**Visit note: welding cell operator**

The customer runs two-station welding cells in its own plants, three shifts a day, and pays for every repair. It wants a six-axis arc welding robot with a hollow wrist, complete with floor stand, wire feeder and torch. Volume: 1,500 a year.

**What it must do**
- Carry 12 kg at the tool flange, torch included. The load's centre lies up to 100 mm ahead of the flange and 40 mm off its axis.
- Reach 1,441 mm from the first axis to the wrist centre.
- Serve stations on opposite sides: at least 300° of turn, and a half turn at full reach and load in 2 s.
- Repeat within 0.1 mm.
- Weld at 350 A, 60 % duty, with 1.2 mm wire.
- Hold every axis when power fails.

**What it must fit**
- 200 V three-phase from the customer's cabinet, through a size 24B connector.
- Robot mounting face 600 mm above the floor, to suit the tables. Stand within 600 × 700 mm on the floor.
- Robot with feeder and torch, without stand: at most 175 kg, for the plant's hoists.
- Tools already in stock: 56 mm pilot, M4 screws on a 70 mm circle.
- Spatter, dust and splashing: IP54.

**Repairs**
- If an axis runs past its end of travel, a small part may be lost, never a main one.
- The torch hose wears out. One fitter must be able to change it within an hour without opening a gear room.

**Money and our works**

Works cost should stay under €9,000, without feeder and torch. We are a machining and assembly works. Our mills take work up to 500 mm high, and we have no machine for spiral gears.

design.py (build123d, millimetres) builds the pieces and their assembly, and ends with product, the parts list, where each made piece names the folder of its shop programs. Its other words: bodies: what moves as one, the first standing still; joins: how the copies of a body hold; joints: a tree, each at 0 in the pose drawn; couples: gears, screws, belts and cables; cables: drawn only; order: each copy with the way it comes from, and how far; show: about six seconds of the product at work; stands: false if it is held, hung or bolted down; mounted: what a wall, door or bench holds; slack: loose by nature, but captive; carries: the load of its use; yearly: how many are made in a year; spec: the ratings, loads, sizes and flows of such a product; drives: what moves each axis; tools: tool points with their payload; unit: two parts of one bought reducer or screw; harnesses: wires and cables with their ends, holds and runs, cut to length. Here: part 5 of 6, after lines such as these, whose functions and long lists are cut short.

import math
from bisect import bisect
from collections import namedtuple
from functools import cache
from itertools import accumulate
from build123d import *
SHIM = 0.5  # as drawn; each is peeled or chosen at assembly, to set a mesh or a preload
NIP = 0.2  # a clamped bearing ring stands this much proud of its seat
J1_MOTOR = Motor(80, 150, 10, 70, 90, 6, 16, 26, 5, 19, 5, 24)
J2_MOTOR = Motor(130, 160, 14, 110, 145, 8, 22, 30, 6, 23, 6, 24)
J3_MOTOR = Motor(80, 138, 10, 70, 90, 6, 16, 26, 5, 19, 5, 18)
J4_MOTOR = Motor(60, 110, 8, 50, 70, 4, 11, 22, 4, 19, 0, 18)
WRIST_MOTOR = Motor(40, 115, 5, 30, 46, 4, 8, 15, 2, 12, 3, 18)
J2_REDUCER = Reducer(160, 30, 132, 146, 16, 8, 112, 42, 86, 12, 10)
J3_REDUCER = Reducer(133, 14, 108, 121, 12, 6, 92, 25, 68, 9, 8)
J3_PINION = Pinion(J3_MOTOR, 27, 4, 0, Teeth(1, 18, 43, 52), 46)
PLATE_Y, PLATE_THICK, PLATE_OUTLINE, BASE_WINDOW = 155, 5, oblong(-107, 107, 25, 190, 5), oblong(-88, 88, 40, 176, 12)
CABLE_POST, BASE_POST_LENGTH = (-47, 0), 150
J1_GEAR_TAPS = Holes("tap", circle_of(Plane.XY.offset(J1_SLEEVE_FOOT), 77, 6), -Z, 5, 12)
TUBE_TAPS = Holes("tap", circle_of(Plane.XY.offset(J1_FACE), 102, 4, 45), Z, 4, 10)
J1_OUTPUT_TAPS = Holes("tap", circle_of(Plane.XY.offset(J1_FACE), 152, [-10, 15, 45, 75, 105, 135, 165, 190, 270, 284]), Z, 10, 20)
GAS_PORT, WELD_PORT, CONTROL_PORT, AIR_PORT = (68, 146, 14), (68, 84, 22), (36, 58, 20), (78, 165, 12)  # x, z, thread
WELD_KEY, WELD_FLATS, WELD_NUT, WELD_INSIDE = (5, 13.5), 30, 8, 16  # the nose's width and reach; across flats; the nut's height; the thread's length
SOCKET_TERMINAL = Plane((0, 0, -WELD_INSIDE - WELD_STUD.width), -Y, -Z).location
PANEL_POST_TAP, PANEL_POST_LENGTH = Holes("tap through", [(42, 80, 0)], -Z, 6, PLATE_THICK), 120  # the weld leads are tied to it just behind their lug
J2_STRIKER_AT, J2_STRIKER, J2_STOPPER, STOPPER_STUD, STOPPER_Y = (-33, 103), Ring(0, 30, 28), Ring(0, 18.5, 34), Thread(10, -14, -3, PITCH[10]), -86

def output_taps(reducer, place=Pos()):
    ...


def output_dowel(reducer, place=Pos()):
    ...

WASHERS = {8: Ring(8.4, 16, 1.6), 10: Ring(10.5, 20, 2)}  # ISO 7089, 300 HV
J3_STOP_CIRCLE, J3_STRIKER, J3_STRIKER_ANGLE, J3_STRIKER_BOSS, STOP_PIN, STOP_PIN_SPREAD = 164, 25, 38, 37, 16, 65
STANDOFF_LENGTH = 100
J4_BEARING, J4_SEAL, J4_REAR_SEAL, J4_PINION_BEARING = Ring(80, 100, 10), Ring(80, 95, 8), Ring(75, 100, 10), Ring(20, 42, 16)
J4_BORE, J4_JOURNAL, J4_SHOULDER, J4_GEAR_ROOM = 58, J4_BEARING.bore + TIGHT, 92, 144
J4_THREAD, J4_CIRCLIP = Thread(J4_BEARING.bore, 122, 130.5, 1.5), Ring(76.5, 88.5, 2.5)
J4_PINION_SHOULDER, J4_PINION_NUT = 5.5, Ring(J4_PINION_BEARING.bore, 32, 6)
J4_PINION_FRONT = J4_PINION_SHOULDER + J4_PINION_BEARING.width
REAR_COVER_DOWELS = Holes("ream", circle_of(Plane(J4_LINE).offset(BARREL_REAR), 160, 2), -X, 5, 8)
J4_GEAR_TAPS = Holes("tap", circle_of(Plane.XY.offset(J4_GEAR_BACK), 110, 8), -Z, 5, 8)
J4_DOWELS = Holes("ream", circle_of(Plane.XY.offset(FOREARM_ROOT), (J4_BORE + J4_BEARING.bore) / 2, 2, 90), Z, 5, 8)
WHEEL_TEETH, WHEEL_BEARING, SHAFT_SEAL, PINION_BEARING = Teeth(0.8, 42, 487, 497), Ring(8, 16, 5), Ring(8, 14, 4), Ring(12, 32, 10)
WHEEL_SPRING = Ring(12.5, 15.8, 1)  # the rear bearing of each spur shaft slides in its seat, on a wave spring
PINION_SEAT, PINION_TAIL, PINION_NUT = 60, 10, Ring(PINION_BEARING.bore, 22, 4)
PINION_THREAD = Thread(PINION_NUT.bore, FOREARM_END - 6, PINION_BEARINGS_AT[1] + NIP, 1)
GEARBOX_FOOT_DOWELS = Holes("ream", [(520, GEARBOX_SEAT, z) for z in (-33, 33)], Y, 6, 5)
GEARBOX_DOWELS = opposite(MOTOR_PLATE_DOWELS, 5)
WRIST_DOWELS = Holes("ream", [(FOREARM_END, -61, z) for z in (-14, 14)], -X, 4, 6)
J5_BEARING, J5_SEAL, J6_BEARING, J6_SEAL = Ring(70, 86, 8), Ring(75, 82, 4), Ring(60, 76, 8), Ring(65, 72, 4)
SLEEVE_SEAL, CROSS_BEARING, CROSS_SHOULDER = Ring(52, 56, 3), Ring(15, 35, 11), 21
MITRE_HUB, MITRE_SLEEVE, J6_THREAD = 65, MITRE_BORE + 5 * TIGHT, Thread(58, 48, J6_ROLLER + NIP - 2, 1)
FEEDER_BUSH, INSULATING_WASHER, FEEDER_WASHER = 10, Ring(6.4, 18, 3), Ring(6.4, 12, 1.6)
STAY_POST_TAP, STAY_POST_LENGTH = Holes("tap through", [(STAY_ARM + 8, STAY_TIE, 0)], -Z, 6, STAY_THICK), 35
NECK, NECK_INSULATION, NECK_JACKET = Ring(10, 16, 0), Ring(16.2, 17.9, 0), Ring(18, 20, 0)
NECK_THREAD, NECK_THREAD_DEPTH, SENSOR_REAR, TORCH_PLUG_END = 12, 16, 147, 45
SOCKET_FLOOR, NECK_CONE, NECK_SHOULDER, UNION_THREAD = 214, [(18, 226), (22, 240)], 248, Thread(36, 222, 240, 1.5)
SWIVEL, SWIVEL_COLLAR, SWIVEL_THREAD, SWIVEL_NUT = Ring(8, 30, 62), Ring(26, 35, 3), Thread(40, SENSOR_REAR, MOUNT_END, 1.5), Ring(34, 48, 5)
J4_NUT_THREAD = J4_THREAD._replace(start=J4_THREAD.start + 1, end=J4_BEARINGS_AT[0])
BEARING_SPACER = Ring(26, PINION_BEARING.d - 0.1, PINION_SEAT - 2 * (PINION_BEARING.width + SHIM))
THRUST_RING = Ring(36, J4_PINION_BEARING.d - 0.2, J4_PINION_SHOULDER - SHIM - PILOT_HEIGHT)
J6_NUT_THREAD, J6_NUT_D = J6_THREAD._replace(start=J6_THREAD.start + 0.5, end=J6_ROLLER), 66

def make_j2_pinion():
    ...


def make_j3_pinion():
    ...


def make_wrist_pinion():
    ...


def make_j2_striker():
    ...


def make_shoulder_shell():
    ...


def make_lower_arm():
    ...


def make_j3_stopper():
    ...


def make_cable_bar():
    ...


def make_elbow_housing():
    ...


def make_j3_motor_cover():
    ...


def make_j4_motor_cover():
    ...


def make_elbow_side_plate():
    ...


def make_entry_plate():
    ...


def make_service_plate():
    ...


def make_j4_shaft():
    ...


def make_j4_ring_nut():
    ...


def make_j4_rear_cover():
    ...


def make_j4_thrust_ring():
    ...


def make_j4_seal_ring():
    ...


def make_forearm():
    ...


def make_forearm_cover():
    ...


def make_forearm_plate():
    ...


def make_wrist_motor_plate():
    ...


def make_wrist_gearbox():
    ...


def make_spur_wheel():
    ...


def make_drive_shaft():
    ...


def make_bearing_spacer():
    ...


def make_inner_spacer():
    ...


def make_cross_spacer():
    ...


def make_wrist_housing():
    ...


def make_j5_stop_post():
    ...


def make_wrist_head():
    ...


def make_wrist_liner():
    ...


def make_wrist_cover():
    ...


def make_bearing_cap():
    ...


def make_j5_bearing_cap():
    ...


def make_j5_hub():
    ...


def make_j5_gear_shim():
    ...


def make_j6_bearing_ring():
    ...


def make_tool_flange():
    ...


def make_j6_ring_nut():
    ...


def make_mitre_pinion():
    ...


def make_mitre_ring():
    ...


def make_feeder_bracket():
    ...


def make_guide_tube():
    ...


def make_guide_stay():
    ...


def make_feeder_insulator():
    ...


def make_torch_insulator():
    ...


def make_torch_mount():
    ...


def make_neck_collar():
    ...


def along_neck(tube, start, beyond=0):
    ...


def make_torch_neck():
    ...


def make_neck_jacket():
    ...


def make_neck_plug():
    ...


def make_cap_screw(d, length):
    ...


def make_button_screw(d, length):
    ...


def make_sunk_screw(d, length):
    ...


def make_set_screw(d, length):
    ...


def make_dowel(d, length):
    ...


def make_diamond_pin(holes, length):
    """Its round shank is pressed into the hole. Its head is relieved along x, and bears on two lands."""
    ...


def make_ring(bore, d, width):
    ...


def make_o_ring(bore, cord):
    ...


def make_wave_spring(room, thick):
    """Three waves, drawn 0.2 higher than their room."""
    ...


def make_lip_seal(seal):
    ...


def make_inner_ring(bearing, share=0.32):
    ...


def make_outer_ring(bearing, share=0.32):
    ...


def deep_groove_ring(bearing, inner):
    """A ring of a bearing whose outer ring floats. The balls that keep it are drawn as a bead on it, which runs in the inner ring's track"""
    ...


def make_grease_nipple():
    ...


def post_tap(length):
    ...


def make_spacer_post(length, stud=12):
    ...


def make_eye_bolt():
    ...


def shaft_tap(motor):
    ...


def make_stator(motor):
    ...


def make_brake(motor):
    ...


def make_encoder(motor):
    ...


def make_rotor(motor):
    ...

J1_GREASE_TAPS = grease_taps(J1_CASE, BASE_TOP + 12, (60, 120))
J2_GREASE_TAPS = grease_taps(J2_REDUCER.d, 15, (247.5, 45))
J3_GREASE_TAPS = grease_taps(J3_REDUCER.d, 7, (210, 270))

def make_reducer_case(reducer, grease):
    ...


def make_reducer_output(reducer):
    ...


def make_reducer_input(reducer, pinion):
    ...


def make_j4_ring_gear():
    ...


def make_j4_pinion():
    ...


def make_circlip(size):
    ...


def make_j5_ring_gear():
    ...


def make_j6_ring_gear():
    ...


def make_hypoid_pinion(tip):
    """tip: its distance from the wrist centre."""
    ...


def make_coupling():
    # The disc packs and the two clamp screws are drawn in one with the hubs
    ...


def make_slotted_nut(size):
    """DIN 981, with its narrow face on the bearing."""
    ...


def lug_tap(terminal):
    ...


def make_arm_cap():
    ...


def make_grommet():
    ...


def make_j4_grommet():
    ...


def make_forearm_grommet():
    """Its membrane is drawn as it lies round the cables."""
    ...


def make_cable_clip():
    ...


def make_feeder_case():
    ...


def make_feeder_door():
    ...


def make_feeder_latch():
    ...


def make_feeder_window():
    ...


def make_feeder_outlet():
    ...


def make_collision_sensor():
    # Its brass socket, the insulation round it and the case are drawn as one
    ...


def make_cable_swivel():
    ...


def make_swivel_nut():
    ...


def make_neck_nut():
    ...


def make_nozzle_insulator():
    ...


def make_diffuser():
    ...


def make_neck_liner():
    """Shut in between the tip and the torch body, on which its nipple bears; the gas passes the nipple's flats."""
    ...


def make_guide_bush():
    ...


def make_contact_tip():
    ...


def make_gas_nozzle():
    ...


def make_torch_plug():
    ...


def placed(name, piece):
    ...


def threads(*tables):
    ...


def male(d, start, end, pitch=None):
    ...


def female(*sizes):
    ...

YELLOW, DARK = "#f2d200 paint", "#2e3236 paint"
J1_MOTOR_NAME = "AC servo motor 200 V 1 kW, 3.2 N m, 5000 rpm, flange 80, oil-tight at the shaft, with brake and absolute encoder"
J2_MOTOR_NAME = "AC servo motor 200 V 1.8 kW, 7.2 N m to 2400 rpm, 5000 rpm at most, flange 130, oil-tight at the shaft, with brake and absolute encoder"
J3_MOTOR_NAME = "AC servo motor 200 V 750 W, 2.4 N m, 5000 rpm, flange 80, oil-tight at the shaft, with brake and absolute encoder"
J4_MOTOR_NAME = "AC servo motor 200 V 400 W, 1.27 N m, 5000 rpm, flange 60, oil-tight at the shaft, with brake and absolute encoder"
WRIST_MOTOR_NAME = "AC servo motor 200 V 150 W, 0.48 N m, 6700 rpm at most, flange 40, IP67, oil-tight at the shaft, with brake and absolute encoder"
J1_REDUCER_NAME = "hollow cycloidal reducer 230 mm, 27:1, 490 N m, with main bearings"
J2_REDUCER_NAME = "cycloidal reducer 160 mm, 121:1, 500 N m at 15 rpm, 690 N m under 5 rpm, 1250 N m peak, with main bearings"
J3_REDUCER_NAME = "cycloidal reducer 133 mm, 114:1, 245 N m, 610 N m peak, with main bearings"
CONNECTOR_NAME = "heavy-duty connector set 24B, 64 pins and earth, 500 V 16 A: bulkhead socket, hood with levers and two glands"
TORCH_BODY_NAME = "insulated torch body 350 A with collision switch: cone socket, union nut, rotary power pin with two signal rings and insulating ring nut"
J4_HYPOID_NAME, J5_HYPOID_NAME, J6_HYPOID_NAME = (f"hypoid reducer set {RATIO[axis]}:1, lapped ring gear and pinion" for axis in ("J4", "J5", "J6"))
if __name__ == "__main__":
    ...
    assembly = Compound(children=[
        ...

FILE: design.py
        *placed("J2 brake", make_brake(J2_MOTOR)),  # J2 brake
        *placed("J2 encoder", make_encoder(J2_MOTOR)),  # J2 encoder
        *placed("J2 motor ring", make_o_ring(112.5, 1.5)),  # J2 motor ring
        *placed("J2 pinion", make_j2_pinion()),  # J2 pinion
        *placed("J2 pinion screw", make_cap_screw(6, 40)),  # J2 pinion screw
        *placed("J2 motor screw", make_cap_screw(8, 30)),  # J2 motor screw
        *placed("J2 dowel", make_diamond_pin(output_dowel(J2_REDUCER), 16)),  # J2 dowel
        *placed("J2 output washer", make_ring(*WASHERS[10])),  # J2 output washer
        *placed("J2 output screw", make_cap_screw(10, 40)),  # J2 output screw
        *placed("J3 reducer case", make_reducer_case(J3_REDUCER, J3_GREASE_TAPS)),  # J3 reducer case
        *placed("J3 reducer output", make_reducer_output(J3_REDUCER)),  # J3 reducer output
        *placed("J3 reducer input", make_reducer_input(J3_REDUCER, J3_PINION)),  # J3 reducer input
        *placed("J3 case ring", make_o_ring(104.5, 2)),  # J3 case ring
        *placed("J3 case screw", make_cap_screw(6, 25)),  # J3 case screw
        *placed("J3 grease nipple", make_grease_nipple()),  # J3 grease nipple
        *placed("J3 grease plug", make_set_screw(6, 6)),  # J3 grease plug
        *placed("J3 stator", make_stator(J3_MOTOR)),  # J3 stator
        *placed("J3 rotor", make_rotor(J3_MOTOR)),  # J3 rotor
        *placed("J3 brake", make_brake(J3_MOTOR)),  # J3 brake
        *placed("J3 encoder", make_encoder(J3_MOTOR)),  # J3 encoder
        *placed("J3 motor ring", make_o_ring(72.5, 1.5)),  # J3 motor ring
        *placed("J3 pinion", make_j3_pinion()),  # J3 pinion
        *placed("J3 pinion screw", make_cap_screw(5, 30)),  # J3 pinion screw
        *placed("J3 motor screw", make_cap_screw(6, 20)),  # J3 motor screw
        *placed("J3 dowel", make_diamond_pin(output_dowel(J3_REDUCER), 16)),  # J3 dowel
        *placed("J3 output washer", make_ring(*WASHERS[8])),  # J3 output washer
        *placed("J3 output screw", make_cap_screw(8, 35)),  # J3 output screw
        *placed("Shoulder shell", make_shoulder_shell()),  # Shoulder shell
        *placed("Shell screw", make_button_screw(4, 12)),  # Shell screw
        *placed("Lifting eye", make_eye_bolt()),  # Lifting eye
        *placed("Lower arm", make_lower_arm()),  # Lower arm
        *placed("Arm plug", make_set_screw(10, 10)),  # Arm plug
        *placed("Arm cap", make_arm_cap()),  # Arm cap
        *placed("J2 striker", make_j2_striker()),  # J2 striker
        *placed("Cable bar", make_cable_bar()),  # Cable bar
        *placed("Bar screw", make_cap_screw(6, 16)),  # Bar screw
        *placed("Elbow housing", make_elbow_housing()),  # Elbow housing
        *placed("J3 motor cover", make_j3_motor_cover()),  # J3 motor cover
        *placed("J3 cover screw", make_button_screw(4, 10)),  # J3 cover screw
        *placed("J4 shaft", make_j4_shaft()),  # J4 shaft
        *placed("J4 ring gear", make_j4_ring_gear()),  # J4 ring gear
        *placed("J4 hypoid pinion", make_j4_pinion()),  # J4 hypoid pinion
        *placed("J4 gear screw", make_cap_screw(5, 16)),  # J4 gear screw
        *placed("J4 bearing outer ring", make_outer_ring(J4_BEARING, 0.45)),  # J4 bearing outer ring
        *placed("J4 bearing inner ring", make_inner_ring(J4_BEARING, 0.45)),  # J4 bearing inner ring
        *placed("J4 shim", make_ring(J4_SHOULDER, 99.5, SHIM)),  # J4 shim
        *placed("J4 ring nut", make_j4_ring_nut()),  # J4 ring nut
        *placed("J4 rear cover", make_j4_rear_cover()),  # J4 rear cover
        *placed("J4 cover ring", make_o_ring(140.5, 2)),  # J4 cover ring
        *placed("Rear cover dowel", make_dowel(5, 20)),  # Rear cover dowel
        *placed("Rear cover diamond dowel", make_diamond_pin(REAR_COVER_DOWELS, 20)),  # Rear cover diamond dowel
        *placed("Rear cover screw", make_cap_screw(5, 16)),  # Rear cover screw
        *placed("J4 seal ring", make_j4_seal_ring()),  # J4 seal ring
        *placed("J4 front ring", make_o_ring(100, 1.5)),  # J4 front ring
        *placed("Seal ring screw", make_cap_screw(4, 20)),  # Seal ring screw
        *placed("J4 seal", make_lip_seal(J4_SEAL)),  # J4 seal
        *placed("J4 rear seal", make_lip_seal(J4_REAR_SEAL)),  # J4 rear seal
        *placed("J4 grease nipple", make_grease_nipple()),  # J4 grease nipple
        *placed("J4 grease plug", make_set_screw(6, 8)),  # J4 grease plug
        *placed("J4 stator", make_stator(J4_MOTOR)),  # J4 stator
        *placed("J4 rotor", make_rotor(J4_MOTOR)),  # J4 rotor
        *placed("J4 brake", make_brake(J4_MOTOR)),  # J4 brake
        *placed("J4 encoder", make_encoder(J4_MOTOR)),  # J4 encoder
        *placed("J4 motor ring", make_o_ring(52.5, 1.5)),  # J4 motor ring
        *placed("J4 pinion bearing outer ring", make_outer_ring(J4_PINION_BEARING, 0.45)),  # J4 pinion bearing outer ring
        *placed("J4 pinion bearing inner ring", make_inner_ring(J4_PINION_BEARING, 0.45)),  # J4 pinion bearing inner ring
        *placed("J4 thrust ring", make_j4_thrust_ring()),  # J4 thrust ring
        *placed("J4 pinion shim", make_ring(*THRUST_RING[:2], SHIM)),  # J4 pinion shim
        *placed("J4 pinion nut", make_slotted_nut(J4_PINION_NUT)),  # J4 pinion nut
        *placed("J4 circlip", make_circlip(J4_CIRCLIP)),  # J4 circlip
        *placed("J4 motor screw", make_cap_screw(4, 16)),  # J4 motor screw
        *placed("J4 motor cover", make_j4_motor_cover()),  # J4 motor cover
        *placed("J4 cover screw", make_button_screw(4, 10)),  # J4 cover screw
        *placed("Elbow side plate", make_elbow_side_plate()),  # Elbow side plate
        *placed("Side plate screw", make_button_screw(4, 10)),  # Side plate screw
        *placed("J3 stopper", make_j3_stopper()),  # J3 stopper
        *placed("J3 stop pin", make_dowel(STOP_PIN, 40)),  # J3 stop pin
        *placed("J3 striker pin", make_dowel(J3_STRIKER, 60)),  # J3 striker pin
        *placed("Entry plate", make_entry_plate()),  # Entry plate
        *placed("Grommet", make_grommet()),  # Grommet
        *placed("J4 grommet", make_j4_grommet()),  # J4 grommet
        *placed("Entry plate screw", make_button_screw(4, 10)),  # Entry plate screw
        *placed("Service plate", make_service_plate()),  # Service plate
        *placed("Service plate screw", make_button_screw(4, 10)),  # Service plate screw
        *placed("Elbow cable post", make_spacer_post(STANDOFF_LENGTH)),  # Elbow cable post
        *placed("Forearm", make_forearm()),  # Forearm
        *placed("J4 dowel", make_dowel(5, 16)),  # J4 dowel
        *placed("J4 diamond dowel", make_diamond_pin(J4_DOWELS, 16)),  # J4 diamond dowel
        *placed("Forearm screw", make_cap_screw(6, 30)),  # Forearm screw
        *placed("Flank screw", make_cap_screw(4, 8)),  # Flank screw
        *placed("Root plug", make_set_screw(6, 6)),  # Root plug
        *placed("Forearm cover", make_forearm_cover()),  # Forearm cover
        *placed("Forearm cover screw", make_button_screw(4, 12)),  # Forearm cover screw
        *placed("Forearm plate", make_forearm_plate()),  # Forearm plate
        *placed("Forearm plate screw", make_button_screw(4, 10)),  # Forearm plate screw
        *placed("Forearm grommet", make_forearm_grommet()),  # Forearm grommet
        *placed("Cable clip", make_cable_clip()),  # Cable clip
        *placed("Clip screw", make_button_screw(4, 6)),  # Clip screw
        *placed("Wrist stator", make_stator(WRIST_MOTOR)),  # Wrist stator
        *placed("Wrist rotor", make_rotor(WRIST_MOTOR)),  # Wrist rotor
        *placed("Wrist brake", make_brake(WRIST_MOTOR)),  # Wrist brake
        *placed("Wrist encoder", make_encoder(WRIST_MOTOR)),  # Wrist encoder
        *placed("Wrist motor ring", make_o_ring(32.5, 1.5)),  # Wrist motor ring
        *placed("Wrist pinion", make_wrist_pinion()),  # Wrist pinion
        *placed("Wrist pinion screw", make_cap_screw(3, 12)),  # Wrist pinion screw
        *placed("Wrist motor screw", make_cap_screw(4, 12)),  # Wrist motor screw
        *placed("Wrist motor plate", make_wrist_motor_plate()),  # Wrist motor plate
        *placed("Wrist gearbox", make_wrist_gearbox()),  # Wrist gearbox
        *placed("Gearbox dowel", make_dowel(3, 10)),  # Gearbox dowel
        *placed("Gearbox diamond dowel", make_diamond_pin(GEARBOX_DOWELS, 10)),  # Gearbox diamond dowel
        *placed("Gearbox screw", make_cap_screw(3, 30)),  # Gearbox screw
        *placed("Gearbox foot screw", make_cap_screw(5, 16)),  # Gearbox foot screw
        *placed("Gearbox foot dowel", make_dowel(6, 16)),  # Gearbox foot dowel
        *placed("Gearbox foot diamond dowel", make_diamond_pin(GEARBOX_FOOT_DOWELS, 16)),  # Gearbox foot diamond dowel
        *placed("Gearbox grease plug", make_set_screw(6, 6)),  # Gearbox grease plug
        *placed("Spur wheel", make_spur_wheel()),  # Spur wheel
        *placed("Wheel bearing outer ring", deep_groove_ring(WHEEL_BEARING, inner=False)),  # Wheel bearing outer ring
        *placed("Wheel bearing inner ring", deep_groove_ring(WHEEL_BEARING, inner=True)),  # Wheel bearing inner ring
        *placed("Wheel bearing spring", make_wave_spring(WHEEL_SPRING, 0.15)),  # Wheel bearing spring
        *placed("Drive shaft", make_drive_shaft()),  # Drive shaft
        *placed("Shaft seal", make_lip_seal(SHAFT_SEAL)),  # Shaft seal
        *placed("Shaft coupling", make_coupling()),  # Shaft coupling
        *placed("J5 hypoid pinion", make_hypoid_pinion(28)),  # J5 hypoid pinion
        *placed("J6 hypoid pinion", make_hypoid_pinion(13)),  # J6 hypoid pinion
        *placed("Pinion bearing outer ring", make_outer_ring(PINION_BEARING, 0.45)),  # Pinion bearing outer ring
        *placed("Pinion bearing inner ring", make_inner_ring(PINION_BEARING, 0.45)),  # Pinion bearing inner ring
        *placed("Bearing spacer", make_bearing_spacer()),  # Bearing spacer
        *placed("Inner spacer", make_inner_spacer()),  # Inner spacer
        *placed("Pinion shim", make_ring(*BEARING_SPACER[:2], SHIM)),  # Pinion shim
        *placed("Lock nut", make_slotted_nut(PINION_NUT)),  # Lock nut
        *placed("Wrist housing", make_wrist_housing()),  # Wrist housing
        *placed("J5 stop post", make_j5_stop_post()),  # J5 stop post
        *placed("Wrist dowel", make_dowel(4, 12)),  # Wrist dowel
        *placed("Wrist diamond dowel", make_diamond_pin(WRIST_DOWELS, 12)),  # Wrist diamond dowel
        *placed("Wrist screw", make_cap_screw(5, 20)),  # Wrist screw
        *placed("Wrist cover", make_wrist_cover()),  # Wrist cover
        *placed("Wrist cover ring", make_o_ring(92.5, 1.5)),  # Wrist cover ring
        *placed("Wrist cover screw", make_sunk_screw(3, 10)),  # Wrist cover screw
        *placed("Wrist grease nipple", make_grease_nipple()),  # Wrist grease nipple
        *placed("Wrist grease plug", make_set_screw(6, 6)),  # Wrist grease plug
        *placed("J5 bearing inner ring", make_inner_ring(J5_BEARING, 0.5)),  # J5 bearing inner ring
        *placed("J5 bearing outer ring", make_outer_ring(J5_BEARING, 0.5)),  # J5 bearing outer ring
        *placed("Crossed roller outer ring", make_outer_ring(J6_BEARING, 0.5)),  # Crossed roller outer ring
        *placed("Crossed roller inner ring", make_inner_ring(J6_BEARING, 0.5)),  # Crossed roller inner ring
        *placed("Cap ring", make_o_ring(76, 1)),  # Cap ring
        *placed("Bearing cap", make_bearing_cap()),  # Bearing cap
        *placed("Wrist seal", make_lip_seal(J6_SEAL)),  # Wrist seal
        *placed("J5 cap ring", make_o_ring(86, 1)),  # J5 cap ring
        *placed("J5 bearing cap", make_j5_bearing_cap()),  # J5 bearing cap
        *placed("J5 seal", make_lip_seal(J5_SEAL)),  # J5 seal
        *placed("J5 cap screw", make_cap_screw(3, 10)),  # J5 cap screw
        *placed("J5 hub", make_j5_hub()),  # J5 hub
        *placed("J5 gear shim", make_j5_gear_shim()),  # J5 gear shim
        *placed("J5 ring gear", make_j5_ring_gear()),  # J5 ring gear
        *placed("J5 gear screw", make_sunk_screw(5, 12)),  # J5 gear screw
        *placed("J5 gear dowel", make_dowel(5, 12)),  # J5 gear dowel
        *placed("Cross bearing outer ring", make_outer_ring(CROSS_BEARING, 0.45)),  # Cross bearing outer ring
        *placed("Cross bearing inner ring", make_inner_ring(CROSS_BEARING, 0.45)),  # Cross bearing inner ring
        *placed("Cross spacer", make_cross_spacer()),  # Cross spacer
        *placed("Mitre pinion", make_mitre_pinion()),  # Mitre pinion
        *placed("Cross shim", make_ring(15.6, CROSS_SHOULDER, SHIM)),  # Cross shim
        *placed("J6 ring gear", make_j6_ring_gear()),  # J6 ring gear
        *placed("Cross washer", make_ring(6.4, 20, 2.5)),  # Cross washer
        *placed("Cross screw", make_cap_screw(6, 16)),  # Cross screw
        *placed("Wrist head", make_wrist_head()),  # Wrist head
        *placed("Head ring", make_o_ring(78, 1)),  # Head ring
        *placed("Head screw", make_cap_screw(4, 20)),  # Head screw
        *placed("Head grease plug", make_set_screw(6, 6)),  # Head grease plug
        *placed("Sleeve seal", make_lip_seal(SLEEVE_SEAL)),  # Sleeve seal
        *placed("Wrist liner", make_wrist_liner()),  # Wrist liner
        *placed("Liner screw", make_button_screw(3, 8)),  # Liner screw
        *placed("J6 bearing ring", make_j6_bearing_ring()),  # J6 bearing ring
        *placed("J6 cap screw", make_cap_screw(3, 20)),  # J6 cap screw
        *placed("Tool flange", make_tool_flange()),  # Tool flange
        *placed("J6 ring nut", make_j6_ring_nut()),  # J6 ring nut
        *placed("Mitre ring", make_mitre_ring()),  # Mitre ring
        *placed("Flange dowel", make_dowel(4, 10)),  # Flange dowel
        *placed("Torch insulator", make_torch_insulator()),  # Torch insulator
        *placed("Insulator screw", make_cap_screw(4, 12)),  # Insulator screw
        *placed("Mount dowel", make_dowel(4, 10)),  # Mount dowel
        *placed("Torch mount", make_torch_mount()),  # Torch mount
        *placed("Mount screw", make_cap_screw(4, 40)),  # Mount screw
        *placed("Sensor dowel", make_dowel(4, 10)),  # Sensor dowel
        *placed("Collision sensor", make_collision_sensor()),  # Collision sensor
        *placed("Sensor screw", make_cap_screw(4, 12)),  # Sensor screw
        *placed("Cable swivel", make_cable_swivel()),  # Cable swivel
        *placed("Swivel ring", make_o_ring(26.5, 2)),  # Swivel ring
        *placed("Swivel nut", make_swivel_nut()),  # Swivel nut
        *placed("Neck dowel", make_dowel(3, 12)),  # Neck dowel
        *placed("Torch neck", make_torch_neck()),  # Torch neck
        *placed("Neck plug", make_neck_plug()),  # Neck plug
        *placed("Neck ring", make_o_ring(13.5, 1.5)),  # Neck ring
        *placed("Neck insulation", along_neck(NECK_INSULATION, NECK_SHOULDER)),  # Neck insulation
        *placed("Neck jacket", make_neck_jacket()),  # Neck jacket
        *placed("Neck collar", make_neck_collar()),  # Neck collar
        *placed("Neck nut", make_neck_nut()),  # Neck nut
        *placed("Neck liner", make_neck_liner()),  # Neck liner
        *placed("Nozzle insulator", make_nozzle_insulator()),  # Nozzle insulator
        *placed("Diffuser", make_diffuser()),  # Diffuser
        *placed("Contact tip", make_contact_tip()),  # Contact tip
        *placed("Gas nozzle", make_gas_nozzle()),  # Gas nozzle
        *placed("Feeder bracket", make_feeder_bracket()),  # Feeder bracket
        *placed("Guide stay", make_guide_stay()),  # Guide stay
        *placed("Stay cable post", make_spacer_post(STAY_POST_LENGTH, 6)),  # Stay cable post
        *placed("Guide tube", make_guide_tube()),  # Guide tube

        *placed("Guide bush", make_guide_bush()),  # Guide bush
        *placed("Bracket screw", make_cap_screw(8, 16)),  # Bracket screw
        *placed("Feeder insulator", make_feeder_insulator()),  # Feeder insulator
        *placed("Insulating washer", make_ring(*INSULATING_WASHER)),  # Insulating washer
        *placed("Feeder washer", make_ring(*FEEDER_WASHER)),  # Feeder washer
        *placed("Feeder screw", make_cap_screw(6, 30)),  # Feeder screw
        *placed("Feeder case", make_feeder_case()),  # Feeder case
        *placed("Feeder door", make_feeder_door()),  # Feeder door
        *placed("Feeder window", make_feeder_window()),  # Feeder window
        *placed("Feeder latch", make_feeder_latch()),  # Feeder latch
        *placed("Feed roll", make_ring(10, 30, 22)),  # Feed roll
        *placed("Feeder outlet", make_feeder_outlet()),  # Feeder outlet
        *placed("Torch plug", make_torch_plug()),  # Torch plug
    ])

PIECES = {
    "Floor plate": {"folder": "floor_plate", "material": "mild steel S235", "finish": DARK},
    "Column": {"folder": "column", "material": "mild steel S235", "finish": DARK},
    "Column cap": {"folder": "column_cap", "material": "mild steel S235", "finish": DARK},
    "Cable duct": {"folder": "cable_duct", "material": "mild steel S235", "finish": "#44484c paint"},
    "Duct strap": {"bought": "cable tie 9 x 450", "material": "PA6", "finish": "black plastic", "grams": 7, "flexible": True},
    "Pedestal top": {"folder": "pedestal_top", "material": "mild steel S235", "finish": DARK},
    "Pedestal screw": {"bought": "ISO4762 M12x30", "finish": "blackened steel"},
    "Foot dowel": {"bought": "ISO2338 10x30"},
    "Foot diamond dowel": {"bought": "diamond locating pin 10 x 30, hardened and ground, shank m6, head 9.96", "material": "bearing steel 100Cr6", "finish": "steel", "grams": 16},
    "Base": {"folder": "base", "material": "ductile iron", "finish": DARK},
    "Foot bolt": {"bought": "ISO4762 M16x35", "finish": "blackened steel"},
    "J1 stator": {"bought": J1_MOTOR_NAME, "material": "mild steel S235", "finish": "black paint", "grams": 2200},
    "J1 rotor": {"bought": J1_MOTOR_NAME, "material": "steel C45", "finish": "steel", "grams": 1000, "threads": threads(shaft_tap(J1_MOTOR))},
    "J1 brake": {"bought": J1_MOTOR_NAME, "material": "mild steel S235", "finish": "dark grey paint", "grams": 640},
    "J1 encoder": {"bought": J1_MOTOR_NAME, "material": "PBT-GF30", "finish": "#b3201c plastic", "grams": 160},
    "J1 motor ring": {"bought": "ORING 72.5x1.5"},
    "J1 cup": {"folder": "j1_cup", "material": "aluminium 6061-T6", "finish": "aluminium"},
    "J1 motor screw": {"bought": "ISO4762 M6x20", "finish": "blackened steel"},
    "J1 bearing spring": {"bought": "bearing preload wave washer for a 42 mm bore, 3 high when free, 50 N at 2", "material": "spring steel", "finish": "steel", "grams": 0.9, "flexible": True},
    "J1 pinion bearing outer ring": {"bought": "ball bearing 6806, 30 x 42 x 7", "material": "bearing steel 100Cr6", "finish": "steel", "grams": 14},
    "J1 pinion bearing inner ring": {"bought": "ball bearing 6806, 30 x 42 x 7", "material": "bearing steel 100Cr6", "finish": "steel", "grams": 12},
    "J1 pinion": {"folder": "j1_pinion", "material": "case-hardening steel 16MnCr5", "finish": "steel"},
    "J1 pinion screw": {"bought": "ISO4762 M5x40", "finish": "blackened steel"},
    "J1 cup ring": {"bought": "ORING 63x2"},
    "J1 cup screw": {"bought": "ISO4762 M6x35", "finish": "blackened steel"},
    "Base cable post": {"bought": "hexagon spacer M6 x 150, male and female", "material": "mild steel S235", "finish": "zinc steel", "grams": 168, "threads": [male(6, 0, -12), *threads(post_tap(BASE_POST_LENGTH))]},
    "J1 tube seal": {"bought": "radial shaft seal 60 x 72 x 7", "material": "rubber NBR", "finish": "black rubber", "grams": 14},
    "J1 reducer case": {"bought": J1_REDUCER_NAME, "material": "bearing steel 100Cr6", "finish": "blackened steel", "grams": 5700, "threads": threads(*J1_GREASE_TAPS)},
    "J1 reducer output": {"bought": J1_REDUCER_NAME, "material": "bearing steel 100Cr6", "finish": "steel", "grams": 7300, "threads": threads(J1_OUTPUT_TAPS, TUBE_TAPS)},
    "J1 reducer input": {"bought": J1_REDUCER_NAME, "material": "bearing steel 100Cr6", "finish": "steel", "grams": 1600, "threads": threads(J1_GEAR_TAPS)},
    "J1 case ring": {"bought": "ORING 182.5x2"},
    "J1 gear": {"folder": "j1_gear", "material": "case-hardening steel 16MnCr5", "finish": "steel"},
    "J1 gear screw": {"bought": "ISO4762 M5x16", "finish": "blackened steel"},
    "J1 case screw": {"bought": "ISO4762 M8x50", "finish": "blackened steel"},
    "J1 grease nipple": {"bought": "grease nipple DIN 71412 A M6", "material": "mild steel S235", "finish": "zinc steel", "grams": 3, "threads": [male(6, 0, -5)]},
    "J1 grease plug": {"bought": "ISO4026 M6x6", "finish": "blackened steel"},
    "Cable tube": {"folder": "cable_tube", "material": "steel C45", "finish": "blackened steel"},
    "Tube ring": {"bought": "ORING 86.5x2"},
    "Tube screw": {"bought": "ISO10642 M4x12", "finish": "blackened steel"},
    "Stop post": {"folder": "stop_post", "material": "structural steel S355", "finish": "blackened steel"},
    "Connector plate": {"folder": "connector_plate", "material": "steel DC01", "finish": DARK},
    "Front plate": {"folder": "front_plate", "material": "steel DC01", "finish": DARK},
    "Plate gasket": {"folder": "plate_gasket", "material": "rubber NBR", "finish": "black rubber"},
    "Connector plate screw": {"bought": "ISO4762 M5x16", "finish": "blackened steel"},
    "Front plate screw": {"bought": "ISO4762 M5x16", "finish": "blackened steel"},
    "Main socket": {"bought": CONNECTOR_NAME, "material": "aluminium A380", "finish": "#9aa3a8 paint", "grams": 260},
    "Socket screw": {"bought": "ISO4762 M4x8", "finish": "blackened steel"},
    "Main plug": {"bought": CONNECTOR_NAME, "material": "aluminium A380", "finish": "#9aa3a8 paint", "grams": 420},
    "Gas fitting": {"bought": "bulkhead push-in fitting M14, for 10 mm hose outside and 6 mm inside", "material": "brass C360", "finish": "brass", "grams": 40, "threads": [male(GAS_PORT[2], 0, -18, 1.5)]},
    "Gas fitting nut": {"bought": "panel nut M14 x 1.5", "material": "brass C360", "finish": "brass", "grams": 5, "threads": [female(GAS_PORT[2], 0, -4, 1.5)]},
    "Weld socket": {"bought": "insulated welding panel socket 400 A, M22 with key, M10 terminal", "material": "brass C360", "finish": "black plastic", "grams": 110,
                    "threads": [male(WELD_PORT[2], -PLATE_THICK, -WELD_INSIDE, 1.5), *threads(lug_tap(SOCKET_TERMINAL))]},
    "Weld socket nut": {"bought": "panel nut M22 x 1.5, 8 high", "material": "brass C360", "finish": "brass", "grams": 27, "threads": [female(WELD_PORT[2], 0, -WELD_NUT, 1.5)]},
    "Weld lug": {"bought": "tinned copper cable lug 120 mm2, M10, angled 90 degrees", "material": "copper", "finish": "nickel", "grams": 85},
    "Terminal washer": {"bought": "conical washer DIN 6796 for M10, drawn tight", "material": "spring steel", "finish": "blackened steel", "grams": 6},
    "Terminal screw": {"bought": "ISO4762 M10x20", "finish": "zinc steel"},
    "Terminal boot": {"bought": "insulating boot for an angled 120 mm2 lug", "material": "silicone", "finish": "black rubber", "grams": 12},
    "Control socket": {"bought": "panel socket 12-pin, M20", "material": "brass C360", "finish": "nickel", "grams": 35, "threads": [male(CONTROL_PORT[2], 0, -14, 1.5)]},
    "Control socket nut": {"bought": "panel nut M20 x 1.5", "material": "brass C360", "finish": "brass", "grams": 5, "threads": [female(CONTROL_PORT[2], 0, -4, 1.5)]},
    "Air port plug": {"bought": "blanking plug M12", "material": "PA6", "finish": "#f2d200 plastic", "grams": 4, "threads": [male(AIR_PORT[2], 0, -10, 1.5)]},
    "Air port plug nut": {"bought": "panel nut M12 x 1.5", "material": "brass C360", "finish": "brass", "grams": 5, "threads": [female(AIR_PORT[2], 0, -4, 1.5)]},
    "Earth screw": {"bought": "ISO4762 M5x6", "finish": "blackened steel"},
    "Panel cable post": {"bought": "hexagon spacer M6 x 120, female and short male", "material": "mild steel S235", "finish": "zinc steel", "grams": 132, "threads": [male(6, 0, -6), *threads(post_tap(PANEL_POST_LENGTH))]},
    "Option screw": {"bought": "ISO7380 M4x6", "finish": "blackened steel"},
    "Board standoff": {"bought": "STANDOFF M3x10"},
    "Encoder board": {"folder": "encoder_board", "material": "FR4", "finish": "green plastic"},
    "Board screw": {"bought": "ISO4762 M3x6", "finish": "blackened steel"},
    "Battery holder": {"bought": "panel battery holder for 4 AA cells, with spring contacts and leads", "material": "ABS", "finish": "black plastic", "grams": 35},
    "Cell": {"bought": "CELL AA"},
    "Battery cover": {"folder": "battery_cover", "material": "ABS V0", "finish": "#2a2d30 plastic"},
    "Battery gasket": {"folder": "battery_gasket", "material": "rubber NBR", "finish": "black rubber"},
    "Battery screw": {"bought": "ISO7380 M4x12", "finish": "blackened steel"},
    "J1 dowel": {"bought": "diamond locating pin 8 x 20, hardened and ground, shank m6, head 7.96", "material": "bearing steel 100Cr6", "finish": "steel", "grams": 7},
    "Turret": {"folder": "turret", "material": "ductile iron", "finish": YELLOW},
    "J1 grommet": {"bought": "push-in brush grommet for a 62 mm hole", "material": "rubber NBR", "finish": "black rubber", "grams": 18},
    "Turret screw": {"bought": "ISO4762 M10x40", "finish": "blackened steel"},
    "Lug screw": {"bought": "ISO4762 M8x10", "finish": "blackened steel"},
    "J2 stopper": {"folder": "j2_stopper", "material": "aluminium 1050-H14", "finish": YELLOW, "threads": [male(*STOPPER_STUD)]},
    "J2 reducer case": {"bought": J2_REDUCER_NAME, "material": "bearing steel 100Cr6", "finish": "blackened steel", "grams": 2400, "threads": threads(*J2_GREASE_TAPS)},
    "J2 reducer output": {"bought": J2_REDUCER_NAME, "material": "bearing steel 100Cr6", "finish": "blackened steel", "grams": 3800, "threads": threads(output_taps(J2_REDUCER))},
    "J2 reducer input": {"bought": J2_REDUCER_NAME, "material": "bearing steel 100Cr6", "finish": "steel", "grams": 100},
    "J2 case ring": {"bought": "ORING 128.5x2"},
    "J2 case screw": {"bought": "ISO4762 M8x45", "finish": "blackened steel"},
    "J2 grease nipple": {"bought": "grease nipple DIN 71412 A M6", "material": "mild steel S235", "finish": "zinc steel", "grams": 3, "threads": [male(6, 0, -5)]},
    "J2 grease plug": {"bought": "ISO4026 M6x6", "finish": "blackened steel"},
    "J2 stator": {"bought": J2_MOTOR_NAME, "material": "mild steel S235", "finish": "black paint", "grams": 4950},
    "J2 rotor": {"bought": J2_MOTOR_NAME, "material": "steel C45", "finish": "steel", "grams": 2250, "threads": threads(shaft_tap(J2_MOTOR))},
    "J2 brake": {"bought": J2_MOTOR_NAME, "material": "mild steel S235", "finish": "dark grey paint", "grams": 1440},
    "J2 encoder": {"bought": J2_MOTOR_NAME, "material": "PBT-GF30", "finish": "#b3201c plastic", "grams": 360},
    "J2 motor ring": {"bought": "ORING 112.5x1.5"},
    "J2 pinion": {"folder": "j2_pinion", "material": "case-hardening steel 16MnCr5", "finish": "steel"},
    "J2 pinion screw": {"bought": "ISO4762 M6x40", "finish": "blackened steel"},
    "J2 motor screw": {"bought": "ISO4762 M8x30", "finish": "blackened steel"},
    "J2 dowel": {"bought": "diamond locating pin 6 x 16, hardened and ground, shank m6 and 8 long, head 5.96", "material": "bearing steel 100Cr6", "finish": "steel", "grams": 3},
    "J2 output washer": {"bought": "ISO7089 M10"},
    "J2 output screw": {"bought": "ISO4762 M10x40", "finish": "blackened steel"},
    "J3 reducer case": {"bought": J3_REDUCER_NAME, "material": "bearing steel 100Cr6", "finish": "blackened steel", "grams": 1000, "threads": threads(*J3_GREASE_TAPS)},
    "J3 reducer output": {"bought": J3_REDUCER_NAME, "material": "bearing steel 100Cr6", "finish": "blackened steel", "grams": 1600, "threads": threads(output_taps(J3_REDUCER))},
    "J3 reducer input": {"bought": J3_REDUCER_NAME, "material": "bearing steel 100Cr6", "finish": "steel", "grams": 110},
    "J3 case ring": {"bought": "ORING 104.5x2"},
    "J3 case screw": {"bought": "ISO4762 M6x25", "finish": "blackened steel"},
    "J3 grease nipple": {"bought": "grease nipple DIN 71412 A M6", "material": "mild steel S235", "finish": "zinc steel", "grams": 3, "threads": [male(6, 0, -5)]},
    "J3 grease plug": {"bought": "ISO4026 M6x6", "finish": "blackened steel"},
    "J3 stator": {"bought": J3_MOTOR_NAME, "material": "mild steel S235", "finish": "black paint", "grams": 1870},
    "J3 rotor": {"bought": J3_MOTOR_NAME, "material": "steel C45", "finish": "steel", "grams": 850, "threads": threads(shaft_tap(J3_MOTOR))},
    "J3 brake": {"bought": J3_MOTOR_NAME, "material": "mild steel S235", "finish": "dark grey paint", "grams": 544},
    "J3 encoder": {"bought": J3_MOTOR_NAME, "material": "PBT-GF30", "finish": "#b3201c plastic", "grams": 136},
    "J3 motor ring": {"bought": "ORING 72.5x1.5"},
    "J3 pinion": {"folder": "j3_pinion", "material": "case-hardening steel 16MnCr5", "finish": "steel"},
    "J3 pinion screw": {"bought": "ISO4762 M5x30", "finish": "blackened steel"},
    "J3 motor screw": {"bought": "ISO4762 M6x20", "finish": "blackened steel"},
    "J3 dowel": {"bought": "diamond locating pin 6 x 16, hardened and ground, shank m6 and 8 long, head 5.96", "material": "bearing steel 100Cr6", "finish": "steel", "grams": 3},
    "J3 output washer": {"bought": "ISO7089 M8"},
    "J3 output screw": {"bought": "ISO4762 M8x35", "finish": "blackened steel"},
    "Shoulder shell": {"folder": "shoulder_shell", "material": "PC-ABS V0", "finish": "#f2d200 plastic"},
    "Shell screw": {"bought": "ISO7380 M4x12", "finish": "blackened steel"},
    "Lifting eye": {"bought": "eye bolt DIN 580 M8", "material": "steel C45", "finish": "zinc steel", "grams": 60, "threads": [male(8, 0, -13)]},
    "Lower arm": {"folder": "lower_arm", "material": "aluminium A356", "finish": YELLOW},
    "Arm plug": {"bought": "ISO4026 M10x10", "finish": "blackened steel"},
    "Arm cap": {"bought": "push-in blanking cap for a 50 mm hole", "material": "rubber NBR", "finish": "black rubber", "grams": 10},
    "J2 striker": {"folder": "j2_striker", "material": "alloy steel 42CrMo4", "finish": YELLOW},
    "Cable bar": {"folder": "cable_bar", "material": "mild steel S235", "finish": YELLOW},
    "Bar screw": {"bought": "ISO4762 M6x16", "finish": "blackened steel"},
    "Elbow housing": {"folder": "elbow_housing", "material": "aluminium A356", "finish": YELLOW},
    "J3 motor cover": {"folder": "j3_motor_cover", "material": "PC-ABS V0", "finish": "#f2d200 plastic"},
    "J3 cover screw": {"bought": "ISO7380 M4x10", "finish": "blackened steel"},
    "J4 shaft": {"folder": "j4_shaft", "material": "steel C45", "finish": "steel", "threads": [male(*J4_THREAD)]},
    "J4 ring gear": {"bought": J4_HYPOID_NAME, "material": "case-hardening steel 16MnCr5", "finish": "steel", "grams": 680, "threads": threads(J4_GEAR_TAPS)},
    "J4 hypoid pinion": {"bought": J4_HYPOID_NAME, "material": "case-hardening steel 16MnCr5", "finish": "steel", "grams": 85, "threads": [male(J4_PINION_NUT.bore, J4_PINION_FRONT - NIP, J4_PINION_FRONT + J4_PINION_NUT.width, 1)]},
    "J4 gear screw": {"bought": "ISO4762 M5x16", "finish": "blackened steel"},
    "J4 bearing outer ring": {"bought": "angular contact ball bearing 71816, 25 degrees, 80 x 100 x 10", "material": "bearing steel 100Cr6", "finish": "steel", "grams": 84},
    "J4 bearing inner ring": {"bought": "angular contact ball bearing 71816, 25 degrees, 80 x 100 x 10", "material": "bearing steel 100Cr6", "finish": "steel", "grams": 68},
    "J4 shim": {"bought": "laminated shim ring 92 x 99.5 x 0.5", "material": "stainless steel 304", "finish": "steel", "grams": 4},
    "J4 ring nut": {"folder": "j4_ring_nut", "material": "steel C45", "finish": "steel", "threads": [female(*J4_NUT_THREAD)]},
    "J4 rear cover": {"folder": "j4_rear_cover", "material": "aluminium 6061-T6", "finish": YELLOW},
    "J4 cover ring": {"bought": "ORING 140.5x2"},
    "Rear cover dowel": {"bought": "ISO2338 5x20"},
    "Rear cover diamond dowel": {"bought": "diamond locating pin 5 x 20, hardened and ground, shank m6, head 4.96", "material": "bearing steel 100Cr6", "finish": "steel", "grams": 2.5},
    "Rear cover screw": {"bought": "ISO4762 M5x16", "finish": "blackened steel"},
    "J4 seal ring": {"folder": "j4_seal_ring", "material": "aluminium 6061-T6", "finish": DARK},
    "J4 front ring": {"bought": "ORING 100x1.5"},
    "Seal ring screw": {"bought": "ISO4762 M4x20", "finish": "blackened steel"},
    "J4 seal": {"bought": "radial shaft seal 80 x 95 x 8", "material": "rubber NBR", "finish": "black rubber", "grams": 21},
    "J4 rear seal": {"bought": "radial shaft seal 75 x 100 x 10", "material": "rubber NBR", "finish": "black rubber", "grams": 42},
    "J4 grease nipple": {"bought": "grease nipple DIN 71412 A M6", "material": "mild steel S235", "finish": "zinc steel", "grams": 3, "threads": [male(6, 0, -5)]},
    "J4 grease plug": {"bought": "ISO4026 M6x8", "finish": "blackened steel"},
    "J4 stator": {"bought": J4_MOTOR_NAME, "material": "mild steel S235", "finish": "black paint", "grams": 880},
    "J4 rotor": {"bought": J4_MOTOR_NAME, "material": "steel C45", "finish": "steel", "grams": 400},
    "J4 brake": {"bought": J4_MOTOR_NAME, "material": "mild steel S235", "finish": "dark grey paint", "grams": 256},
    "J4 encoder": {"bought": J4_MOTOR_NAME, "material": "PBT-GF30", "finish": "#b3201c plastic", "grams": 64},
    "J4 motor ring": {"bought": "ORING 52.5x1.5"},
    "J4 pinion bearing outer ring": {"bought": "double-row angular contact ball bearing 3004, 20 x 42 x 16", "material": "bearing steel 100Cr6", "finish": "steel", "grams": 52},
    "J4 pinion bearing inner ring": {"bought": "double-row angular contact ball bearing 3004, 20 x 42 x 16", "material": "bearing steel 100Cr6", "finish": "steel", "grams": 38},
    "J4 thrust ring": {"folder": "j4_thrust_ring", "material": "steel C45", "finish": "steel"},
    "J4 pinion shim": {"bought": "laminated shim ring 36 x 41.8 x 0.5", "material": "stainless steel 304", "finish": "steel", "grams": 1.4},
    "J4 pinion nut": {"bought": "bearing lock nut KM4, M20 x 1", "material": "steel C45", "finish": "blackened steel", "grams": 19, "threads": [female(J4_PINION_NUT.bore, 0, J4_PINION_NUT.width, 1)]},
    "J4 circlip": {"bought": "spiral retaining ring for an 80 mm shaft, groove 76.5", "material": "spring steel", "finish": "steel", "grams": 30, "flexible": True},
    "J4 motor screw": {"bought": "ISO4762 M4x16", "finish": "blackened steel"},
    "J4 motor cover": {"folder": "j4_motor_cover", "material": "PC-ABS V0", "finish": "#24282c plastic"},
    "J4 cover screw": {"bought": "ISO7380 M4x10", "finish": "blackened steel"},
    "Elbow side plate": {"folder": "elbow_side_plate", "material": "steel DC01", "finish": YELLOW},
    "Side plate screw": {"bought": "ISO7380 M4x10", "finish": "blackened steel"},
    "J3 stopper": {"folder": "j3_stopper", "material": "aluminium 1050-H14", "finish": DARK},
    "J3 stop pin": {"bought": "ISO2338 16x40"},
    "J3 striker pin": {"bought": "ISO2338 25x60"},
    "Entry plate": {"folder": "entry_plate", "material": "steel DC01", "finish": DARK},
    "Grommet": {"bought": "sealing grommet 17 x 26 for 2 mm sheet", "material": "rubber NBR", "finish": "black rubber", "grams": 4},
    "J4 grommet": {"bought": "push-in membrane grommet for a 20 mm hole, IP67", "material": "rubber NBR", "finish": "black rubber", "grams": 2},
    "Entry plate screw": {"bought": "ISO7380 M4x10", "finish": "blackened steel"},
    "Service plate": {"folder": "service_plate", "material": "steel DC01", "finish": DARK},
    "Service plate screw": {"bought": "ISO7380 M4x10", "finish": "blackened steel"},
    "Elbow cable post": {"bought": "hexagon spacer M6 x 100, male and female", "material": "mild steel S235", "finish": "zinc steel", "grams": 110, "threads": [male(6, 0, -12), *threads(post_tap(STANDOFF_LENGTH))]},
    "Forearm": {"folder": "forearm", "material": "aluminium A356", "finish": YELLOW},
    "J4 dowel": {"bought": "ISO2338 5x16"},
    "J4 diamond dowel": {"bought": "diamond locating pin 5 x 16, hardened and ground, shank m6, head 4.96", "material": "bearing steel 100Cr6", "finish": "steel", "grams": 2},
    "Forearm screw": {"bought": "ISO4762 M6x30", "finish": "blackened steel"},
    "Flank screw": {"bought": "ISO4762 M4x8", "finish": "blackened steel"},
    "Root plug": {"bought": "ISO4026 M6x6", "finish": "blackened steel"},
    "Forearm cover": {"folder": "forearm_cover", "material": "PC-ABS V0", "finish": "#f2d200 plastic"},
    "Forearm cover screw": {"bought": "ISO7380 M4x12", "finish": "blackened steel"},
    "Forearm plate": {"folder": "forearm_plate", "material": "aluminium 5052-H32", "finish": YELLOW},
    "Forearm plate screw": {"bought": "ISO7380 M4x10", "finish": "blackened steel"},
    "Forearm grommet": {"bought": "oval membrane grommet 30 x 18 for 3 mm sheet", "material": "rubber NBR", "finish": "black rubber", "grams": 2},
    "Cable clip": {"bought": "nylon P-clip for 9 mm, M4", "material": "PA6", "finish": "black plastic", "grams": 1},
    "Clip screw": {"bought": "ISO7380 M4x6", "finish": "blackened steel"},
    "Wrist stator": {"bought": WRIST_MOTOR_NAME, "material": "mild steel S235", "finish": "black paint", "grams": 400},
    "Wrist rotor": {"bought": WRIST_MOTOR_NAME, "material": "steel C45", "finish": "steel", "grams": 170, "threads": threads(shaft_tap(WRIST_MOTOR))},
    "Wrist brake": {"bought": WRIST_MOTOR_NAME, "material": "mild steel S235", "finish": "dark grey paint", "grams": 144},
    "Wrist encoder": {"bought": WRIST_MOTOR_NAME, "material": "PBT-GF30", "finish": "#b3201c plastic", "grams": 36},
    "Wrist motor ring": {"bought": "ORING 32.5x1.5"},
    "Wrist pinion": {"folder": "wrist_pinion", "material": "case-hardening steel 16MnCr5", "finish": "steel"},
    "Wrist pinion screw": {"bought": "ISO4762 M3x12", "finish": "blackened steel"},
    "Wrist motor screw": {"bought": "ISO4762 M4x12", "finish": "blackened steel"},
    "Wrist motor plate": {"folder": "wrist_motor_plate", "material": "aluminium 6061-T6", "finish": "aluminium"},
    "Wrist gearbox": {"folder": "wrist_gearbox", "material": "aluminium 6061-T6", "finish": "aluminium"},
    "Gearbox dowel": {"bought": "ISO2338 3x10"},
    "Gearbox diamond dowel": {"bought": "diamond locating pin 3 x 10, hardened and ground, shank m6, head 2.96", "material": "bearing steel 100Cr6", "finish": "steel", "grams": 0.5},
    "Gearbox screw": {"bought": "ISO4762 M3x30", "finish": "blackened steel"},
    "Gearbox foot screw": {"bought": "ISO4762 M5x16", "finish": "blackened steel"},
    "Gearbox foot dowel": {"bought": "ISO2338 6x16"},
    "Gearbox foot diamond dowel": {"bought": "diamond locating pin 6 x 16, hardened and ground, shank m6, head 5.96", "material": "bearing steel 100Cr6", "finish": "steel", "grams": 3},
    "Gearbox grease plug": {"bought": "ISO4026 M6x6", "finish": "blackened steel"},
    "Spur wheel": {"folder": "spur_wheel", "material": "case-hardening steel 16MnCr5", "finish": "steel"},
    "Wheel bearing outer ring": {"bought": "BEARING 688"},
    "Wheel bearing inner ring": {"bought": "BEARING 688"},
    "Wheel bearing spring": {"bought": "bearing preload wave washer for a 16 mm bore, 1.6 high when free, 20 N at 1", "material": "spring steel", "finish": "steel", "grams": 0.1, "flexible": True},
    "Drive shaft": {"folder": "drive_shaft", "material": "hardened shaft steel", "finish": "steel"},
    "Shaft seal": {"bought": "radial shaft seal 8 x 14 x 4", "material": "rubber NBR", "finish": "black rubber", "grams": 1},
    "Shaft coupling": {"bought": "backlash-free double disc coupling with clamp hubs, 29 x 33, bores 8 and 10, 4 N m", "material": "aluminium 6061-T6", "finish": "aluminium", "grams": 45},
    "J5 hypoid pinion": {"bought": J5_HYPOID_NAME, "material": "case-hardening steel 16MnCr5", "finish": "steel", "grams": 94, "threads": [male(*PINION_THREAD)]},
    "J6 hypoid pinion": {"bought": J6_HYPOID_NAME, "material": "case-hardening steel 16MnCr5", "finish": "steel", "grams": 110, "threads": [male(*PINION_THREAD)]},
    "Pinion bearing outer ring": {"bought": "sealed angular contact ball bearing 7201 B, for pairing, 12 x 32 x 10", "material": "bearing steel 100Cr6", "finish": "steel", "grams": 22},
    "Pinion bearing inner ring": {"bought": "sealed angular contact ball bearing 7201 B, for pairing, 12 x 32 x 10", "material": "bearing steel 100Cr6", "finish": "steel", "grams": 15},
    "Bearing spacer": {"folder": "bearing_spacer", "material": "steel C45", "finish": "steel"},
    "Inner spacer": {"folder": "inner_spacer", "material": "steel C45", "finish": "steel"},
    "Pinion shim": {"bought": "laminated shim ring 26 x 31.9 x 0.5", "material": "stainless steel 304", "finish": "steel", "grams": 1},
    "Lock nut": {"bought": "bearing lock nut KM1, M12 x 1", "material": "steel C45", "finish": "blackened steel", "grams": 7, "threads": [female(PINION_NUT.bore, 0, PINION_NUT.width, PINION_THREAD.pitch)]},
    "Wrist housing": {"folder": "wrist_housing", "material": "aluminium A356", "finish": DARK},
    "J5 stop post": {"folder": "j5_stop_post", "material": "aluminium 1050-H14", "finish": "aluminium"},
    "Wrist dowel": {"bought": "ISO2338 4x12"},
    "Wrist diamond dowel": {"bought": "diamond locating pin 4 x 12, hardened and ground, shank m6, head 3.96", "material": "bearing steel 100Cr6", "finish": "steel", "grams": 1},
    "Wrist screw": {"bought": "ISO4762 M5x20", "finish": "blackened steel"},
    "Wrist cover": {"folder": "wrist_cover", "material": "aluminium 6061-T6", "finish": DARK},
    "Wrist cover ring": {"bought": "ORING 92.5x1.5"},
    "Wrist cover screw": {"bought": "ISO10642 M3x10", "finish": "blackened steel"},
    "Wrist grease nipple": {"bought": "grease nipple DIN 71412 A M6", "material": "mild steel S235", "finish": "zinc steel", "grams": 3, "threads": [male(6, 0, -5)]},
    "Wrist grease plug": {"bought": "ISO4026 M6x6", "finish": "blackened steel"},
    "J5 bearing inner ring": {"bought": "full-complement crossed roller bearing CRBS 708 V, 70 x 86 x 8", "material": "bearing steel 100Cr6", "finish": "steel", "grams": 47},
    "J5 bearing outer ring": {"bought": "full-complement crossed roller bearing CRBS 708 V, 70 x 86 x 8", "material": "bearing steel 100Cr6", "finish": "steel", "grams": 58},
    "Crossed roller outer ring": {"bought": "crossed roller bearing RA6008, 60 x 76 x 8", "material": "bearing steel 100Cr6", "finish": "steel", "grams": 50},
    "Crossed roller inner ring": {"bought": "crossed roller bearing RA6008, 60 x 76 x 8", "material": "bearing steel 100Cr6", "finish": "steel", "grams": 40},
    "Cap ring": {"bought": "ORING 76x1"},
    "Bearing cap": {"folder": "bearing_cap", "material": "aluminium 6061-T6", "finish": DARK},
    "Wrist seal": {"bought": "radial shaft seal 65 x 72 x 4", "material": "rubber NBR", "finish": "black rubber", "grams": 5},
    "J5 cap ring": {"bought": "ORING 86x1"},
    "J5 bearing cap": {"folder": "j5_bearing_cap", "material": "aluminium 6061-T6", "finish": DARK},
    "J5 seal": {"bought": "radial shaft seal 75 x 82 x 4", "material": "rubber NBR", "finish": "black rubber", "grams": 6},
    "J5 cap screw": {"bought": "ISO4762 M3x10", "finish": "blackened steel"},
    "J5 hub": {"folder": "j5_hub", "material": "steel C45", "finish": "blackened steel"},
    "J5 gear shim": {"folder": "j5_gear_shim", "material": "stainless steel 304", "finish": "steel"},
    "J5 ring gear": {"bought": J5_HYPOID_NAME, "material": "case-hardening steel 16MnCr5", "finish": "steel", "grams": 230},
    "J5 gear screw": {"bought": "ISO10642 M5x12", "finish": "blackened steel"},
    "J5 gear dowel": {"bought": "ISO2338 5x12"},
    "Cross bearing outer ring": {"bought": "angular contact ball bearing 7202 B, for pairing, 15 x 35 x 11", "material": "bearing steel 100Cr6", "finish": "steel", "grams": 27},
    "Cross bearing inner ring": {"bought": "angular contact ball bearing 7202 B, for pairing, 15 x 35 x 11", "material": "bearing steel 100Cr6", "finish": "steel", "grams": 18},
    "Cross spacer": {"folder": "cross_spacer", "material": "steel C45", "finish": "steel"},
    "Mitre pinion": {"folder": "mitre_pinion", "material": "case-hardening steel 16MnCr5", "finish": "steel"},
    "Cross shim": {"bought": "laminated shim ring for a 15 mm shaft, 0.5 thick", "material": "stainless steel 304", "finish": "steel", "grams": 0.6},
    "J6 ring gear": {"bought": J6_HYPOID_NAME, "material": "case-hardening steel 16MnCr5", "finish": "steel", "grams": 90},
    "Cross washer": {"bought": "shaft end washer 6.4 x 20 x 2.5", "material": "steel C45", "finish": "steel", "grams": 5},
    "Cross screw": {"bought": "ISO4762 M6x16", "finish": "blackened steel"},
    "Wrist head": {"folder": "wrist_head", "material": "aluminium A356", "finish": DARK},
    "Head ring": {"bought": "ORING 78x1"},
    "Head screw": {"bought": "ISO4762 M4x20", "finish": "blackened steel"},
    "Head grease plug": {"bought": "ISO4026 M6x6", "finish": "blackened steel"},
    "Sleeve seal": {"bought": "radial shaft seal 52 x 56 x 3", "material": "rubber NBR", "finish": "black rubber", "grams": 2},
    "Wrist liner": {"folder": "wrist_liner", "material": "acetal (POM)", "finish": "#3c444a plastic"},
    "Liner screw": {"bought": "ISO7380 M3x8", "finish": "blackened steel"},
    "J6 bearing ring": {"folder": "j6_bearing_ring", "material": "aluminium 6061-T6", "finish": DARK},
    "J6 cap screw": {"bought": "ISO4762 M3x20", "finish": "blackened steel"},
    "Tool flange": {"folder": "tool_flange", "material": "steel C45", "finish": "blackened steel", "threads": [male(*J6_THREAD)]},
    "J6 ring nut": {"folder": "j6_ring_nut", "material": "steel C45", "finish": "steel", "threads": [female(*J6_NUT_THREAD)]},
    "Mitre ring": {"folder": "mitre_ring", "material": "case-hardening steel 16MnCr5", "finish": "steel"},
    "Flange dowel": {"bought": "ISO2338 4x10"},
    "Torch insulator": {"folder": "torch_insulator", "material": "phenolic laminate", "finish": "#3a3632 plastic"},
    "Insulator screw": {"bought": "ISO4762 M4x12", "finish": "blackened steel"},
    "Mount dowel": {"bought": "ISO2338 4x10"},
    "Torch mount": {"folder": "torch_mount", "material": "aluminium 6061-T6", "finish": "#4a5258 paint"},
    "Mount screw": {"bought": "ISO4762 M4x40", "finish": "blackened steel"},
    "Sensor dowel": {"bought": "ISO2338 4x10"},
    "Collision sensor": {"bought": TORCH_BODY_NAME, "material": "aluminium 6061-T6", "finish": "#3c444a plastic", "grams": 520, "threads": [male(*UNION_THREAD), female(*SWIVEL_THREAD)]},
    "Sensor screw": {"bought": "ISO4762 M4x12", "finish": "blackened steel"},
    "Cable swivel": {"bought": TORCH_BODY_NAME, "material": "brass C360", "finish": "brass", "grams": 300},
    "Swivel ring": {"bought": "ORING 26.5x2"},
    "Swivel nut": {"bought": TORCH_BODY_NAME, "material": "PBT-GF30", "finish": "black plastic", "grams": 14, "threads": [male(*SWIVEL_THREAD)]},
    "Neck dowel": {"bought": "ISO2338 3x12"},
    "Torch neck": {"folder": "torch_neck", "material": "copper", "finish": "copper", "set": True},
    "Neck plug": {"folder": "neck_plug", "material": "brass C360", "finish": "brass"},
    "Neck ring": {"bought": "ORING 13.5x1.5"},
    "Neck insulation": {"bought": "PTFE sleeve 16 x 18, cut to length", "material": "PTFE", "finish": "white plastic", "grams": 39, "flexible": True},
    "Neck jacket": {"folder": "neck_jacket", "material": "stainless steel 304", "finish": "steel", "set": True},
    "Neck collar": {"folder": "neck_collar", "material": "brass C360", "finish": "nickel"},
    "Neck nut": {"bought": "insulated union nut M36 x 1.5 for torch necks", "material": "PBT-GF30", "finish": "#3c444a plastic", "grams": 70, "threads": [female(*UNION_THREAD)]},
    "Neck liner": {"bought": "coiled wire liner 1.5 x 4 for 1.2 mm welding wire, cut to length", "material": "spring steel", "finish": "steel", "grams": 30, "flexible": True},
    "Nozzle insulator": {"bought": "MIG nozzle insulator for a 20 mm neck", "material": "phenolic laminate", "finish": "#3a3632 plastic", "grams": 3},
    "Diffuser": {"bought": "MIG gas diffuser and tip holder M12", "material": "brass C360", "finish": "brass", "grams": 58, "threads": [male(NECK_THREAD, 0, -12), male(18, 4, 18, 1.5), female(6, 36, 26)]},
    "Contact tip": {"bought": "MIG contact tip M6 for 1.2 mm wire", "material": "copper", "finish": "copper", "grams": 12, "threads": [male(6, 36, 27)]},
    "Gas nozzle": {"bought": "MIG gas nozzle 16 mm, insulated, M18 x 1.5", "material": "copper", "finish": "copper", "grams": 80, "threads": [female(18, 4, 16, 1.5)]},
    "Feeder bracket": {"folder": "feeder_bracket", "material": "mild steel S235", "finish": DARK},
    "Guide stay": {"folder": "guide_stay", "material": "mild steel S235", "finish": DARK},
    "Stay cable post": {"bought": "hexagon spacer M6 x 35, female and short male", "material": "mild steel S235", "finish": "zinc steel", "grams": 37, "threads": [male(6, 0, -6), *threads(post_tap(STAY_POST_LENGTH))]},
    "Guide tube": {"folder": "guide_tube", "material": "mild steel S235", "finish": DARK},
    "Guide bush": {"bought": "bell-mouth cable bushing for a 35 mm tube", "material": "PA6", "finish": "black plastic", "grams": 4},
    "Bracket screw": {"bought": "ISO4762 M8x16", "finish": "blackened steel"},
